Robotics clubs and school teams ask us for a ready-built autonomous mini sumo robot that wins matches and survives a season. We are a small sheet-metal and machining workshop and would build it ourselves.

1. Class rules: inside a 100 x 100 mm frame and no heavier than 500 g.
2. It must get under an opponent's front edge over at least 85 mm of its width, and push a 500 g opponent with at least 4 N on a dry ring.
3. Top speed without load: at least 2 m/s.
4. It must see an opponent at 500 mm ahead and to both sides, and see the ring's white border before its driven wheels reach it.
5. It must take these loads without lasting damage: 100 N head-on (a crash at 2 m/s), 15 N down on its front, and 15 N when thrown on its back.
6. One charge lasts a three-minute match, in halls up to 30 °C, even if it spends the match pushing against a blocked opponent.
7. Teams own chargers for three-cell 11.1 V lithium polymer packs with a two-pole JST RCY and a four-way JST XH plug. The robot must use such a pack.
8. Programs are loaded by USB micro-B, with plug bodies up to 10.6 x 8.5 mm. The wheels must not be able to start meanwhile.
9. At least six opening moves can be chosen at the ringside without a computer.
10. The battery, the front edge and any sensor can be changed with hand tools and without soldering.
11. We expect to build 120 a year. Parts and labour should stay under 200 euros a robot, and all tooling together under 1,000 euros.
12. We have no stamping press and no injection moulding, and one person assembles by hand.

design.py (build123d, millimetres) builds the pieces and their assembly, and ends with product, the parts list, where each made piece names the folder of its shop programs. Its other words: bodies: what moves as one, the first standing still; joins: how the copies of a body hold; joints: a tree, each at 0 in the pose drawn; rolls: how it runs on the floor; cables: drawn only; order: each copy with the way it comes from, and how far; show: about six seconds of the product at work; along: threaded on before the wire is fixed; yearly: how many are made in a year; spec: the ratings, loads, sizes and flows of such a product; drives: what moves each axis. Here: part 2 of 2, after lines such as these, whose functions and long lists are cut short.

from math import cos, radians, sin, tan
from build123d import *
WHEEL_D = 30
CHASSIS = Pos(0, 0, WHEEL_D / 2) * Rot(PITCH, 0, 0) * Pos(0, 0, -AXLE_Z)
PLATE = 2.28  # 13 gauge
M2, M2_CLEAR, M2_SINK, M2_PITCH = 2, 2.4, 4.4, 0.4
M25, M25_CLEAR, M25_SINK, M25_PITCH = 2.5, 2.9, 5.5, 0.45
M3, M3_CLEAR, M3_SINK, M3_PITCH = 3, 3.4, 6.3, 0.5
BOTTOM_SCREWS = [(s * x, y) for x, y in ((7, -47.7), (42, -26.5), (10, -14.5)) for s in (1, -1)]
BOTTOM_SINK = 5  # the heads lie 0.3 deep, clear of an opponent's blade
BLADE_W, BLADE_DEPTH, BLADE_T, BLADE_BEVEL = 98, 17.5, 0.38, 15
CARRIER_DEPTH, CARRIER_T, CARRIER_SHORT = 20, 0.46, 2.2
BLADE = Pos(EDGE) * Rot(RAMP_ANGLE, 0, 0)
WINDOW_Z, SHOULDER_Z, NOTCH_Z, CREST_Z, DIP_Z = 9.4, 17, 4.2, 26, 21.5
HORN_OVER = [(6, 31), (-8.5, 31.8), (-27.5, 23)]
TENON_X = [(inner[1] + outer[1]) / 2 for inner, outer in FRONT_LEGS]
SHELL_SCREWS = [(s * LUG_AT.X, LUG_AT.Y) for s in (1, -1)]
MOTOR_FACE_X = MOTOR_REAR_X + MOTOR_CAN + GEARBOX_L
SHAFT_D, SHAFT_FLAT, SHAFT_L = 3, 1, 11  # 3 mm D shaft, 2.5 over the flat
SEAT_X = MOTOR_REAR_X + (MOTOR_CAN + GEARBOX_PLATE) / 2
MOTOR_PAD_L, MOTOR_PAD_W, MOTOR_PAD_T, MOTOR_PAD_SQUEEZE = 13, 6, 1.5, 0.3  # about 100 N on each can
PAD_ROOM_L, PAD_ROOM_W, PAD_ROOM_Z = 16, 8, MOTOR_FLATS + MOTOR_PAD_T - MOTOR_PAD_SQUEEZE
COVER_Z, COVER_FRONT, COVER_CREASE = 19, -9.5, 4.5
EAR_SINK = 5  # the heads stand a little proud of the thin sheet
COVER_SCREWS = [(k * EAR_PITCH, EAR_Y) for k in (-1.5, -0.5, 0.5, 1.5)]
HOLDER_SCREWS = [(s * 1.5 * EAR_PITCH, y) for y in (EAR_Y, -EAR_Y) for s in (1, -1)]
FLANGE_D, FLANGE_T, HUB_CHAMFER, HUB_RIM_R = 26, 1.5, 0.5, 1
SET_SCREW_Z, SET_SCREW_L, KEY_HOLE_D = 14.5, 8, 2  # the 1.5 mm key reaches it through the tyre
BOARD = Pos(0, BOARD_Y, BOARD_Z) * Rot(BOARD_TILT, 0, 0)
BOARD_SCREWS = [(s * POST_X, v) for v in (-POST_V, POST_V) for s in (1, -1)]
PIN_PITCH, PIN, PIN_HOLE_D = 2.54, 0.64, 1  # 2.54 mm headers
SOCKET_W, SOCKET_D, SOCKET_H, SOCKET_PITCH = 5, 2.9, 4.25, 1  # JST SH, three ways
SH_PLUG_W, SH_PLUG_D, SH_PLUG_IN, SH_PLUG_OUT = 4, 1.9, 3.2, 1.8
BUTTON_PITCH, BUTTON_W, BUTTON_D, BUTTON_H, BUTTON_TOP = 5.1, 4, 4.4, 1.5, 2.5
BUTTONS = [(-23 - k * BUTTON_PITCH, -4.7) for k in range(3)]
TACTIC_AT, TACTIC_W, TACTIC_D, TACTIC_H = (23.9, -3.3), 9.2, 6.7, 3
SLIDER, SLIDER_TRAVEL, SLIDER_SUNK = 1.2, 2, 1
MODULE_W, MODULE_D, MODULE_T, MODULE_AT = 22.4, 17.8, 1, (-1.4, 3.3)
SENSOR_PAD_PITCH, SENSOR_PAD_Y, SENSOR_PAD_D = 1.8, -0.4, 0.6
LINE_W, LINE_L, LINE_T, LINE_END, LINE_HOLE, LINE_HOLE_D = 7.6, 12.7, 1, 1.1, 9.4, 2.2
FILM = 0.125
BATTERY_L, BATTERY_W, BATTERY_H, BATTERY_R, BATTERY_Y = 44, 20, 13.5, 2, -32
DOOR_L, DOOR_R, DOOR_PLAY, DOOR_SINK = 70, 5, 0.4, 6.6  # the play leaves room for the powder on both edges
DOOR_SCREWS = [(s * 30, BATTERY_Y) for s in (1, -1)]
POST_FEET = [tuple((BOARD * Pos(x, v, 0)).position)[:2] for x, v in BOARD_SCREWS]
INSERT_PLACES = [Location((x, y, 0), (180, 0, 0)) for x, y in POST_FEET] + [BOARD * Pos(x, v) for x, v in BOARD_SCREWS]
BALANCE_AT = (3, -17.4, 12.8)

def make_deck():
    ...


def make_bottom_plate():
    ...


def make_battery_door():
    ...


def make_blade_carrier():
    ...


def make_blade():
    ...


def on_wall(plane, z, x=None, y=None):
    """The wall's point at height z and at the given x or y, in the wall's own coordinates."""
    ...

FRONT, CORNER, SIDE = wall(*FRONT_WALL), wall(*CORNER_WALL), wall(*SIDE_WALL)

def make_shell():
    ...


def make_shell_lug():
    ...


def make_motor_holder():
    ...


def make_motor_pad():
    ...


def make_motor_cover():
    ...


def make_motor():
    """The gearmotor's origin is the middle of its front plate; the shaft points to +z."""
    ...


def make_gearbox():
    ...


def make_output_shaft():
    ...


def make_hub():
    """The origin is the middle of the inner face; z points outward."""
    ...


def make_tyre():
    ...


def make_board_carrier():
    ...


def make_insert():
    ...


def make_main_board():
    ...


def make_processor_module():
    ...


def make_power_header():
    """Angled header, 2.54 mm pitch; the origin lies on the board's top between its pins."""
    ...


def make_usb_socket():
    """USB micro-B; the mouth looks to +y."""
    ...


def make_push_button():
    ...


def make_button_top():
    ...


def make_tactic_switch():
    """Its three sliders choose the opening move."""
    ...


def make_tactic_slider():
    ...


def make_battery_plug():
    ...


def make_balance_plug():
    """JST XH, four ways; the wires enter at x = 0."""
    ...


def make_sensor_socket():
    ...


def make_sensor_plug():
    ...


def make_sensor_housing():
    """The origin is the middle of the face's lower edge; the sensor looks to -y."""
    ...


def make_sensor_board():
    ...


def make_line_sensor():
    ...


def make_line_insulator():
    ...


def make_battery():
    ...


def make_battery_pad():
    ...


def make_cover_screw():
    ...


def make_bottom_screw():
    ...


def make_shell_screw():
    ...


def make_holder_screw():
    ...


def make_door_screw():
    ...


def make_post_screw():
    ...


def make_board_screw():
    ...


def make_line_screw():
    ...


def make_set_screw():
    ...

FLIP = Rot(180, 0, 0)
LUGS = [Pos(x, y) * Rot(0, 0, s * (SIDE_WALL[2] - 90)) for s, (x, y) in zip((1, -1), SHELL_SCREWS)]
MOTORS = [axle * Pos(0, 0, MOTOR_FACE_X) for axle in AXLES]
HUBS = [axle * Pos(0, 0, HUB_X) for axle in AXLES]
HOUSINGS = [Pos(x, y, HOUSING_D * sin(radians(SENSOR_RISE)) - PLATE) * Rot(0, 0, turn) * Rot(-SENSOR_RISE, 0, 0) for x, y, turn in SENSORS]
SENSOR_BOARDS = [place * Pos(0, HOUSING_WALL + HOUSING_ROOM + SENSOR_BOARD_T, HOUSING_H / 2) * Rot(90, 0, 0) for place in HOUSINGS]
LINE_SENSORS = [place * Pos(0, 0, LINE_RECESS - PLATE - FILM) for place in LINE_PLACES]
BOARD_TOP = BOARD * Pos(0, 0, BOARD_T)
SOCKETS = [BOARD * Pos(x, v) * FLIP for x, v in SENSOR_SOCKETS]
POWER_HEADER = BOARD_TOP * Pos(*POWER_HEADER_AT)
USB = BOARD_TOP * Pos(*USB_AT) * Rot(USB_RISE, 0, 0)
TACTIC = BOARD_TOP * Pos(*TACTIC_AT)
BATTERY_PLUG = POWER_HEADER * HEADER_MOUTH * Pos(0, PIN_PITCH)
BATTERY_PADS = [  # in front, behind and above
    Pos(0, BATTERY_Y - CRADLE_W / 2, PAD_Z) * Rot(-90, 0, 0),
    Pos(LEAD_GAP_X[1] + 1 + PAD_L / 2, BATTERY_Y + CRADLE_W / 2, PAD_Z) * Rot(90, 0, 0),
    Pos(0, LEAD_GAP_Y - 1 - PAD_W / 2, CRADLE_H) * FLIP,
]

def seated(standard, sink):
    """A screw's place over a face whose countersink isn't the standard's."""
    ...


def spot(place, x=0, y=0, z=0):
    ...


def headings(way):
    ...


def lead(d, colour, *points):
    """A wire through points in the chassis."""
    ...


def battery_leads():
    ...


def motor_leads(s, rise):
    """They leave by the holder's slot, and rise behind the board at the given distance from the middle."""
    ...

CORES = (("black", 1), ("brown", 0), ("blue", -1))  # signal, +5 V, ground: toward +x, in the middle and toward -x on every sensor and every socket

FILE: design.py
# The left sensors' leads lie in loops, so that they can be plugged in while the board is turned over, and it can be lifted 25 mm on them
SENSOR_LOOPS = [
    [(0.1, -50.1, 2.7), (2.1, -48.3, 3.6), (4.4, -48.8, 6.3), (3.6, -49.8, 9.4), (-0.5, -50.7, 11), (-3.6, -49.6, 8.8), (-5.4, -49.9, 4.2), (-3.7, -47.4, 1.3), (-1, -45.7, 2.5)],  # front
    [(12.7, -49.8, 3.1), (9.8, -48.2, 3.4), (7, -48.6, 6.3), (7.2, -49.6, 9.8), (9.9, -49.7, 10.8), (12.4, -49, 8.3), (13.1, -48.7, 6.3), (12.2, -45.9, 1.6), (8.3, -45.3, 1.8)],  # 15 degrees
    [(25.9, -50.3, 2.9), (23.7, -49.3, 3.1), (20.7, -49.8, 4.5), (19.2, -49.8, 8.7), (22.7, -48.9, 11.4), (25.5, -46.9, 8.5), (22.3, -45.5, 4.5), (17.8, -45.3, 1.9), (14.6, -45.5, 4)],  # 30 degrees
    [(36.3, -35, 3), (34.8, -33.3, 3.4), (33.5, -29.9, 6.4), (34.3, -31.3, 12.3), (32.1, -36.7, 11.6), (31.8, -36.7, 6.9), (29.8, -31.2, 3.9), (25.8, -32.4, 3.1), (25.6, -36.3, 4.1)],  # side
    [(43.3, -58.3, 0.3), (41.6, -55.4, 2.1), (37.9, -54.2, 4.4), (36.8, -53.1, 9.1), (38.2, -48.6, 11.6), (37.2, -43, 9.2), (34.7, -41.7, 4.6), (30.5, -41.9, 3.4), (27.5, -42.2, 4.7)],  # line sensor: between the front post and the shell's lug
]


def sensor_lead(d, pads, loop, socket):
    """Three wires side by side from their pads to the plug; the lead twists evenly along its loop."""
    side = -1 if socket.position.X < -1 else 1
    way = [spot(pads[1]), *(Vector(side * x, y, z) for x, y, z in loop), spot(socket, 0, 0, SOCKET_H + SH_PLUG_OUT + 1)]
    heads, across = headings(way), [spot(pads[0]) - spot(pads[2])]
    for head in heads[1:]:
        across.append((across[-1] - head * across[-1].dot(head)).normalized())
    twist = across[-1].get_signed_angle(spot(socket, 1) - spot(socket), heads[-1]) / len(loop)
    steps = [across[n].rotate(Axis((0, 0, 0), heads[n]), (n - 1) * twist) * d for n in range(1, len(loop) + 1)]
    return [lead(d, colour, spot(pad), *(p + step * k for p, step in zip(way[1:], steps)), *(spot(socket, k * SOCKET_PITCH, 0, SOCKET_H + SH_PLUG_OUT + rise) for rise in (1, 0)))
            for (colour, k), pad in zip(CORES, pads)]


def sensor_leads():
    ends = [(0.7, [board * Pos(k * SENSOR_PAD_PITCH, SENSOR_PAD_Y) for _, k in CORES]) for board in SENSOR_BOARDS]
    ends += [(0.8, [sensor * Pos(k * PIN_PITCH, 0) for _, k in CORES]) for sensor in LINE_SENSORS]  # the thickest wire that JST SH contacts take
    return [wire for n, ((d, pads), socket) in enumerate(zip(ends, SOCKETS)) for wire in sensor_lead(d, pads, SENSOR_LOOPS[(n + 1) // 2], socket)]


if __name__ == "__main__":
    motor, gearbox, shaft, hub, tyre, set_screw = make_motor(), make_gearbox(), make_output_shaft(), make_hub(), make_tyre(), make_set_screw()
    motor_pad, battery_pad, insert, housing, sensor_board = make_motor_pad(), make_battery_pad(), make_insert(), make_sensor_housing(), make_sensor_board()
    line_sensor, line_insulator, socket, plug = make_line_sensor(), make_line_insulator(), make_sensor_socket(), make_sensor_plug()
    button, button_top, slider = make_push_button(), make_button_top(), make_tactic_slider()
    cover_screw, bottom_screw, holder_screw = make_cover_screw(), make_bottom_screw(), make_holder_screw()
    post_screw, board_screw, line_screw = make_post_screw(), make_board_screw(), make_line_screw()
    lug, shell_screw, door_screw = make_shell_lug(), make_shell_screw(), make_door_screw()
    assembly = Compound(children=[
        CHASSIS * make_deck(),  # Deck-1
        CHASSIS * make_shell(),  # Shell-1
        *[CHASSIS * place * lug for place in LUGS],  # Shell lug
        CHASSIS * Pos(0, 0, -PLATE) * make_bottom_plate(),  # Bottom plate-1
        CHASSIS * Pos(0, 0, -PLATE) * make_battery_door(),  # Battery door-1
        CHASSIS * BLADE * Pos(0, CARRIER_SHORT, -CARRIER_T) * make_blade_carrier(),  # Blade carrier-1
        CHASSIS * BLADE * make_blade(),  # Blade-1
        CHASSIS * make_motor_holder(),  # Motor holder-1
        *[CHASSIS * Pos(s * SEAT_X, 0, PAD_ROOM_Z - MOTOR_PAD_T) * motor_pad for s in (1, -1)],  # Motor pad
        CHASSIS * make_motor_cover(),  # Motor cover-1
        *[CHASSIS * place * motor for place in MOTORS],  # Motor
        *[CHASSIS * place * gearbox for place in MOTORS],  # Gearbox
        *[CHASSIS * place * shaft for place in MOTORS],  # Output shaft
        *[CHASSIS * place * hub for place in HUBS],  # Hub
        *[CHASSIS * place * Pos(0, 0, FLANGE_T) * tyre for place in HUBS],  # Tyre
        *[CHASSIS * place * Pos(SHAFT_FLAT + SET_SCREW_L, 0, SET_SCREW_Z) * Rot(0, 90, 0) * set_screw for place in HUBS],  # Set screw
        CHASSIS * make_board_carrier(),  # Board carrier-1
        *[CHASSIS * place * insert for place in INSERT_PLACES],  # Insert
        CHASSIS * BOARD * make_main_board(),  # Main board-1
        CHASSIS * BOARD_TOP * Pos(*MODULE_AT) * make_processor_module(),  # Processor module-1
        CHASSIS * POWER_HEADER * make_power_header(),  # Power header-1
        CHASSIS * USB * make_usb_socket(),  # USB socket-1
        *[CHASSIS * BOARD_TOP * Pos(x, v) * button for x, v in BUTTONS],  # Push button
        *[CHASSIS * BOARD_TOP * Pos(x, v, BUTTON_H) * button_top for x, v in BUTTONS],  # Button top
        CHASSIS * TACTIC * make_tactic_switch(),  # Tactic switch-1
        *[CHASSIS * TACTIC * Pos(k * PIN_PITCH, SLIDER_TRAVEL / 2, TACTIC_H - SLIDER_SUNK) * slider for k in (-1, 0, 1)],  # Tactic slider
        CHASSIS * BATTERY_PLUG * make_battery_plug(),  # Battery plug-1
        CHASSIS * Pos(*BALANCE_AT) * make_balance_plug(),  # Balance plug-1
        *[CHASSIS * place * socket for place in SOCKETS],  # Sensor socket
        *[CHASSIS * place * Pos(0, 0, SOCKET_H) * plug for place in SOCKETS],  # Sensor plug
        *[CHASSIS * place * housing for place in HOUSINGS],  # Sensor housing
        *[CHASSIS * place * sensor_board for place in SENSOR_BOARDS],  # Sensor board
        *[CHASSIS * place * line_sensor for place in LINE_SENSORS],  # Line sensor
        *[CHASSIS * place * Pos(0, 0, FILM) * line_insulator for place in LINE_SENSORS],  # Line insulator
        CHASSIS * Pos(0, BATTERY_Y, -PLATE) * make_battery(),  # Battery-1
        *[CHASSIS * place * battery_pad for place in BATTERY_PADS],  # Battery pad
        *[CHASSIS * Pos(x, y, COVER_Z) * seated(M3_SINK, EAR_SINK) * cover_screw for x, y in COVER_SCREWS],  # Cover screw
        *[CHASSIS * Pos(x, y, -2 * PLATE) * FLIP * seated(M2_SINK, BOTTOM_SINK) * bottom_screw for x, y in BOTTOM_SCREWS],  # Bottom screw
        *[CHASSIS * Pos(x, y, -2 * PLATE) * FLIP * seated(M3_SINK, DOOR_SINK) * door_screw for x, y in DOOR_SCREWS],  # Door screw
        *[CHASSIS * Pos(x, y, -PLATE) * FLIP * shell_screw for x, y in SHELL_SCREWS],  # Shell screw
        *[CHASSIS * Pos(x, y, -PLATE) * FLIP * holder_screw for x, y in HOLDER_SCREWS],  # Holder screw
        *[CHASSIS * Pos(x, y, -PLATE) * FLIP * post_screw for x, y in POST_FEET],  # Post screw
        *[CHASSIS * BOARD_TOP * Pos(x, v) * board_screw for x, v in BOARD_SCREWS],  # Board screw
        *[CHASSIS * place * Pos(0, LINE_HOLE, -LINE_T) * FLIP * line_screw for place in LINE_SENSORS],  # Line screw
    ])


def copies(name, count):
    return [f"{name}-{k + 1}" for k in range(count)]


def countersunk(d, pitch, length):
    return {"bought": f"countersunk cross-head screw ISO 7046 M{d}x{length}", "material": "steel", "finish": "zinc steel",
            "threads": [{"male": True, "d": d, "pitch": pitch, "from": [0, 0, -0.6 * d], "to": [0, 0, -length]}]}


def from_way(x, y, z, place=Pos()):
    """A direction in the chassis, or on a piece placed there, as the product sees it."""
    return [round(v, 5) for v in (CHASSIS * place * Pos(x, y, z)).position - (CHASSIS * place).position]


ABOVE, BELOW = from_way(0, 0, 1), from_way(0, 0, -1)
GEARMOTOR = "micro gear motor 15.5 x 12, 6 V, 800 rpm, 25:1 spur gearbox, 3 mm D shaft"
BUTTON_UNIT = "tact switch 4.4 x 4 x 2.5, surface mount, 12 V 50 mA"
TACTIC_UNIT = "DIP switch, 3 ways, 2.54 mm pitch, surface mount, 24 V 25 mA"

product = {
    "name": "Mini sumo competition robot",
    "yearly": 120,
    "pieces": {
        "Deck": {"folder": "deck", "material": "mild steel S235", "finish": "black paint"},
        "Shell": {"folder": "shell", "material": "structural steel S355", "finish": "black paint"},
        "Shell lug": {"folder": "shell_lug", "material": "mild steel S235", "finish": "black paint"},
        "Bottom plate": {"folder": "bottom_plate", "material": "mild steel S235", "finish": "black paint"},
        "Battery door": {"folder": "battery_door", "material": "mild steel S235", "finish": "black paint"},
        "Blade carrier": {"folder": "blade_carrier", "material": "spring steel", "finish": "blackened steel"},
        "Blade": {"folder": "blade", "material": "spring steel", "finish": "steel"},
        "Motor holder": {"folder": "motor_holder", "material": "aluminium 6061-T6", "finish": "black anodised"},
        "Motor pad": {"folder": "motor_pad", "material": "rubber NBR", "finish": "black rubber"},  # Shore A 40
        "Motor cover": {"folder": "motor_cover", "material": "steel DC01", "finish": "black paint"},
        "Hub": {"folder": "hub", "material": "aluminium 6061-T6", "finish": "aluminium"},
        "Tyre": {"folder": "tyre", "material": "silicone", "finish": "black rubber"},  # Shore A 10
        "Board carrier": {"folder": "board_carrier", "material": "PETG", "finish": "black plastic"},
        "Main board": {"folder": "main_board", "material": "FR4", "finish": "red plastic"},
        "Processor module": {"folder": "processor_module", "material": "FR4", "finish": "red plastic"},
        "Sensor housing": {"folder": "sensor_housing", "material": "resin", "finish": "black plastic"},
        "Sensor board": {"folder": "sensor_board", "material": "FR4", "finish": "black plastic"},
        "Line insulator": {"folder": "line_insulator", "material": "PET", "finish": "black plastic"},
        "Battery pad": {"folder": "battery_pad", "material": "foam", "finish": "black foam"},
        "Motor": {"bought": GEARMOTOR, "material": "steel", "finish": "zinc steel", "grams": 13},
        "Gearbox": {"bought": GEARMOTOR, "material": "brass", "finish": "brass", "grams": 6.5},
        "Output shaft": {"bought": GEARMOTOR, "material": "steel", "finish": "steel", "grams": 1.5},
        "Battery": {"bought": "lithium polymer pack 3S 11.1 V 300 mAh 30C, 44 x 20 x 13.5", "material": "foil pouch, lithium polymer", "finish": "black plastic", "grams": 28},
        "Battery plug": {"bought": "JST RCY plug, 2 poles, 3 A", "material": "PA6", "finish": "#b01824 plastic", "grams": 0.4},
        "Balance plug": {"bought": "JST XH plug, 4 poles", "material": "PA6", "finish": "white plastic", "grams": 0.4},
        "Power header": {"bought": "pin header 1x2, 2.54 mm pitch, angled", "material": "brass pins in PA6", "finish": "black plastic", "grams": 0.15},
        "USB socket": {"bought": "USB micro-B socket, angled, with four through-hole legs", "material": "brass pins in PA6, steel shell", "finish": "nickel", "grams": 0.2},
        "Push button": {"bought": BUTTON_UNIT, "material": "PA6", "finish": "light grey plastic", "grams": 0.05},
        "Button top": {"bought": BUTTON_UNIT, "material": "PA6", "finish": "white plastic", "grams": 0.01},
        "Tactic switch": {"bought": TACTIC_UNIT, "material": "PA6", "finish": "black plastic", "grams": 0.3},
        "Tactic slider": {"bought": TACTIC_UNIT, "material": "PA6", "finish": "white plastic", "grams": 0.01},
        "Sensor socket": {"bought": "JST SH socket BM03B-SRSS, 3 poles, keyed", "material": "brass pins in PA6", "finish": "white plastic", "grams": 0.07},
        "Sensor plug": {"bought": "JST SH plug SHR-03V, 3 poles, keyed", "material": "PA6", "finish": "white plastic", "grams": 0.05},
        "Line sensor": {"bought": "reflective line sensor board QRE1113, analogue, 5 V 20 mA", "material": "FR4", "finish": "red plastic", "grams": 0.3},
        "Cover screw": countersunk(M3, M3_PITCH, 6),
        "Bottom screw": countersunk(M2, M2_PITCH, 4),
        "Door screw": countersunk(M3, M3_PITCH, 5),
        "Shell screw": countersunk(M25, M25_PITCH, 5),
        "Holder screw": countersunk(M25, M25_PITCH, 8),
        "Post screw": countersunk(M25, M25_PITCH, 6),
        "Board screw": {"bought": "ISO7045 M2.5x5", "finish": "zinc steel"},
        "Line screw": {"bought": "ISO7045 M2x3", "finish": "blackened steel"},
        "Set screw": {"bought": "ISO4026 M3x8"},
        "Insert": {"bought": "INSERT M2.5x4"},
    },
    "bodies": {
        "chassis": ["Deck-1"],
        "left wheel": ["Output shaft-1", "Hub-1", "Tyre-1", "Set screw-1"],
        "right wheel": ["Output shaft-2", "Hub-2", "Tyre-2", "Set screw-2"],
    },
    "joins": [
        *[[name, "Shell-1", "weld"] for name in copies("Shell lug", 2)],  # TIG, in the groove underneath, dressed flush
        ["Blade carrier-1", "Deck-1", "glue"],  # epoxy, on the bare ramp
        ["Blade-1", "Blade carrier-1", "glue"],  # thin double-sided tape, so that the blade can be set to the floor and changed
        *[[f"Tyre-{k}", f"Hub-{k}", "press"] for k in (1, 2)],  # stretched over a flange by hand
        *[[name, "Deck-1", "glue"] for name in copies("Sensor housing", 7)],  # hot-melt, so that a sensor can be peeled out and changed
        *[[board, housing, "glue"] for board, housing in zip(copies("Sensor board", 7), copies("Sensor housing", 7))],
        *[[name, "Main board-1", "solder"] for name in ["Processor module-1", "Power header-1", "USB socket-1", "Tactic switch-1", *copies("Push button", 3), *copies("Sensor socket", 9)]],
        *[[plug, socket, "press"] for plug, socket in zip(copies("Sensor plug", 9), copies("Sensor socket", 9))],  # plugged by hand and held by friction
        ["Battery plug-1", "Power header-1", "press"],  # plugged by hand and held by its contacts' springs
        *[[name, "Board carrier-1", "press"] for name in copies("Insert", 8)],  # set hot
        *[[name, "Board carrier-1", "glue"] for name in copies("Battery pad", 3)],  # self-adhesive
        *[[name, "Motor holder-1", "glue"] for name in copies("Motor pad", 2)],  # self-adhesive
    ],
    "joints": [
        {"name": "left wheel", "type": "hinge", "on": "chassis", "moves": "left wheel", "at": [MOTOR_FACE_X, 0, WHEEL_D / 2], "axis": [1, 0, 0]},
        {"name": "right wheel", "type": "hinge", "on": "chassis", "moves": "right wheel", "at": [-MOTOR_FACE_X, 0, WHEEL_D / 2], "axis": [1, 0, 0]},
    ],
    # 1,480 rpm at 11.1 V; an estimated 0.05 N m an ampere after the gears, at 0.6 A steadily and at the drivers' limit of 0.7 A, which the board's heat sets. The tyres slip at 0.034 N m.
    "drives": [{"joint": f"{side} wheel", "by": [f"Motor-{k}", f"Output shaft-{k}"], "rated": 0.03, "peak": 0.035, "speed": 8880} for k, side in ((1, "left"), (2, "right"))],
    "rolls": {"along": [0, -1, 0], "wheels": [["left wheel", "Tyre-1"], ["right wheel", "Tyre-2"]]},
    # Rails: battery 11.1 V, 9 A from the pack -> 20 AWG leads -> red plug, 3 A -> 3 A slow fuse -> two P-channel transistors back to back, which pass nothing from a reversed plug.
    #   The slide switch and a voltage monitor lie in series in their gate line: either cuts drives and logic together.
    #   The pack has no protection board of its own: the fuse guards it against a short, the monitor takes it off all loads but its own 15 uA below 8.7 V, until 9.7 V,
    #   and a balance charger fills it through the red and the white plug. The hardest start pulls a pack of 10.5 V and 0.4 ohm down to 9.9 V only.
    #   VM 11.1 V, 1.5 A at most with the logic: one bridge for each motor, limited to 0.7 A -> two-pin header -> red and black 24 AWG leads through the holder's slot.
    #   +5 V, 2 A step-down converter, 0.2 A drawn: processor module, start-module header, seven opponent sensors (15 mA each on average, digital inputs)
    #   and two line sensors (20 mA each, analogue inputs), each by three wires to a keyed socket under the board.
    #   USB feeds +5 V through a diode. Its plug takes the room of the red one, which is pulled first, so that the wheels can't start while a program is loaded.
    #   A slimmer plug fits beside the red one, so USB's 5 V, taken ahead of the diode, also turns on a transistor that pulls the monitor's input low:
    #   the monitor then cuts the battery off. A resistor holds that transistor off against the diode's leakage when no USB plug is in.
    #   A second diode, between VM and the step-down converter's input, keeps USB's 5 V from running back through the converter to the bridges.
    #   A TVS array on the board's underside, right under the socket, clamps USB's data lines and its 5 V
    # No brakes, encoders or fans: the bridges brake by shorting the motors.
    # Hot-melt glue relieves the soldered ends, and keeps the line sensors' wires off the steel in the deck's slots; it isn't drawn
    "cables": [
        *battery_leads(),
        *motor_leads(1, 25.5),  # outside the USB plug
        *motor_leads(-1, 20.3),  # inside the battery's leads
        *sensor_leads(),
    ],
    "order": [
        {"put": ["Deck-1"]},
        {"group": "carrier", "steps": [
            {"put": ["Board carrier-1"]},
            {"put": copies("Insert", 8)[:4], "from": BELOW, "travel": 10},
            {"put": copies("Insert", 8)[4:], "from": from_way(0, 0, 1, BOARD), "travel": 10},
            *[{"put": [f"Battery pad-{k}"], "path": [from_way(0, 0, 2, place), from_way(0, 0, -20)]} for k, place in enumerate(BATTERY_PADS, 1)]]},
        {"put": ["@carrier"], "from": ABOVE, "travel": 25},
        {"put": copies("Post screw", 4), "from": BELOW, "travel": 10},
        {"put": ["Bottom plate-1"], "from": BELOW, "travel": 15},  # the sensor housings stand on it
        {"put": copies("Bottom screw", 6), "from": BELOW, "travel": 10},
        *[step for k, place in enumerate(HOUSINGS, 1) for step in (
            {"group": f"sensor {k}", "steps": [{"put": [f"Sensor housing-{k}"]}, {"put": [f"Sensor board-{k}"], "from": from_way(0, 1, 0, place), "travel": 10}]},
            {"put": [f"@sensor {k}"], "from": ABOVE, "travel": 20})],
        {"put": copies("Line insulator", 2), "from": BELOW, "travel": 10},
        {"put": copies("Line sensor", 2), "from": BELOW, "travel": 10},  # plug first, through the deck's slot
        {"put": copies("Line screw", 2), "from": BELOW, "travel": 10},
        {"group": "controller", "steps": [
            {"put": ["Main board-1"]},
            {"put": ["Processor module-1"], "from": from_way(0, 0, 1, BOARD), "travel": 10},
            {"put": ["Power header-1"], "from": from_way(0, 0, 1, BOARD), "travel": 10},
            {"put": ["USB socket-1"], "from": from_way(0, 0, 1, USB), "travel": 10},
            *[{"put": [f"Push button-{k}", f"Button top-{k}"], "from": from_way(0, 0, 1, BOARD), "travel": 10} for k in (1, 2, 3)],
            {"put": ["Tactic switch-1", *copies("Tactic slider", 3)], "from": from_way(0, 0, 1, BOARD), "travel": 10},
            {"put": copies("Sensor socket", 9), "from": from_way(0, 0, -1, BOARD), "travel": 10},
            {"put": copies("Sensor plug", 9), "from": from_way(0, 0, -1, BOARD), "travel": 10}]},  # on their leads, while the board is held over the ramp with its sockets up
        {"put": ["@controller"], "from": ABOVE, "travel": 25},  # turned back and lowered; the leads fold into their loops
        {"put": copies("Board screw", 4), "from": from_way(0, 0, 1, BOARD), "travel": 15},
        {"group": "drive", "steps": [  # built with the holder on its back
            {"put": ["Motor holder-1"]},
            {"put": copies("Motor pad", 2), "from": BELOW, "travel": 20},
            *[{"put": [f"Motor-{k}", f"Gearbox-{k}", f"Output shaft-{k}"], "from": BELOW, "travel": 20} for k in (1, 2)]]},
        {"put": ["@drive"], "from": ABOVE, "travel": 40},
        {"put": copies("Holder screw", 4), "from": BELOW, "travel": 12},
        {"put": ["Motor cover-1"], "from": ABOVE, "travel": 30},
        {"put": copies("Cover screw", 4), "from": ABOVE, "travel": 20},
        *[step for k, way in ((1, 1), (2, -1)) for step in (
            {"put": [f"Hub-{k}"], "from": [way, 0, 0], "travel": 30},
            {"put": [f"Set screw-{k}"], "from": BELOW, "travel": 15},
            {"put": [f"Tyre-{k}"], "from": [way, 0, 0], "travel": 30})],
        {"put": ["Balance plug-1"], "from": ABOVE, "travel": 30},  # both of the pack's plugs are threaded up through the bay ahead of it; this one hangs on its wires
        {"put": ["Battery-1"], "from": BELOW, "travel": 25},
        {"put": ["Battery door-1"], "from": BELOW, "travel": 15},
        {"put": copies("Door screw", 2), "from": BELOW, "travel": 10},
        {"group": "hood", "steps": [{"put": ["Shell-1"]}, {"put": copies("Shell lug", 2), "from": BELOW, "travel": 10}]},
        {"put": ["@hood"], "path": [from_way(*FRONT.y_dir * 2), from_way(0, 0, 45)]},
        {"put": copies("Shell screw", 2), "from": BELOW, "travel": 12},
        {"put": ["Blade carrier-1"], "from": from_way(0, 0, 1, BLADE), "travel": 10},
        {"put": ["Blade-1"], "from": from_way(0, 0, 1, BLADE), "travel": 10},  # its guard of edge trim goes on at once; it comes off on the ring and isn't drawn
        {"put": ["Battery plug-1"], "from": from_way(0, 1, 0, BATTERY_PLUG), "travel": 30},
    ],
    "show": [
        {"move": {"roll": 80}, "seconds": 1.6},
        {"move": {"roll": -40}, "seconds": 1.4},
        {"move": {"roll": 220}, "seconds": 1.2},
        {"move": {"roll": 0}, "seconds": 1.8},
    ],
    "spec": {"size": [98, 99, 41], "grams": 460, "volts": 11.1, "loads": [
        {"on": "Blade-1", "newtons": 15, "way": [0, 0, -1], "at": [round(v, 1) for v in spot(CHASSIS * BLADE, 0, BLADE_DEPTH / 2, BLADE_T)]},  # three times a 500 g opponent's weight
        {"on": "Shell-1", "newtons": 100, "way": [0, 1, 0], "at": [round(v, 1) for v in spot(CHASSIS * FRONT.location, TENON_X[0], WINDOW_Z)]},  # a head-on crash at 2 m/s
        {"on": "Shell-1", "newtons": 15, "way": [0, 0, -1], "at": [round(v, 1) for v in spot(CHASSIS * SIDE.location, *on_wall(SIDE, HORN_OVER[1][1], y=HORN_OVER[1][0]))]},  # thrown on its back
    ]},
}
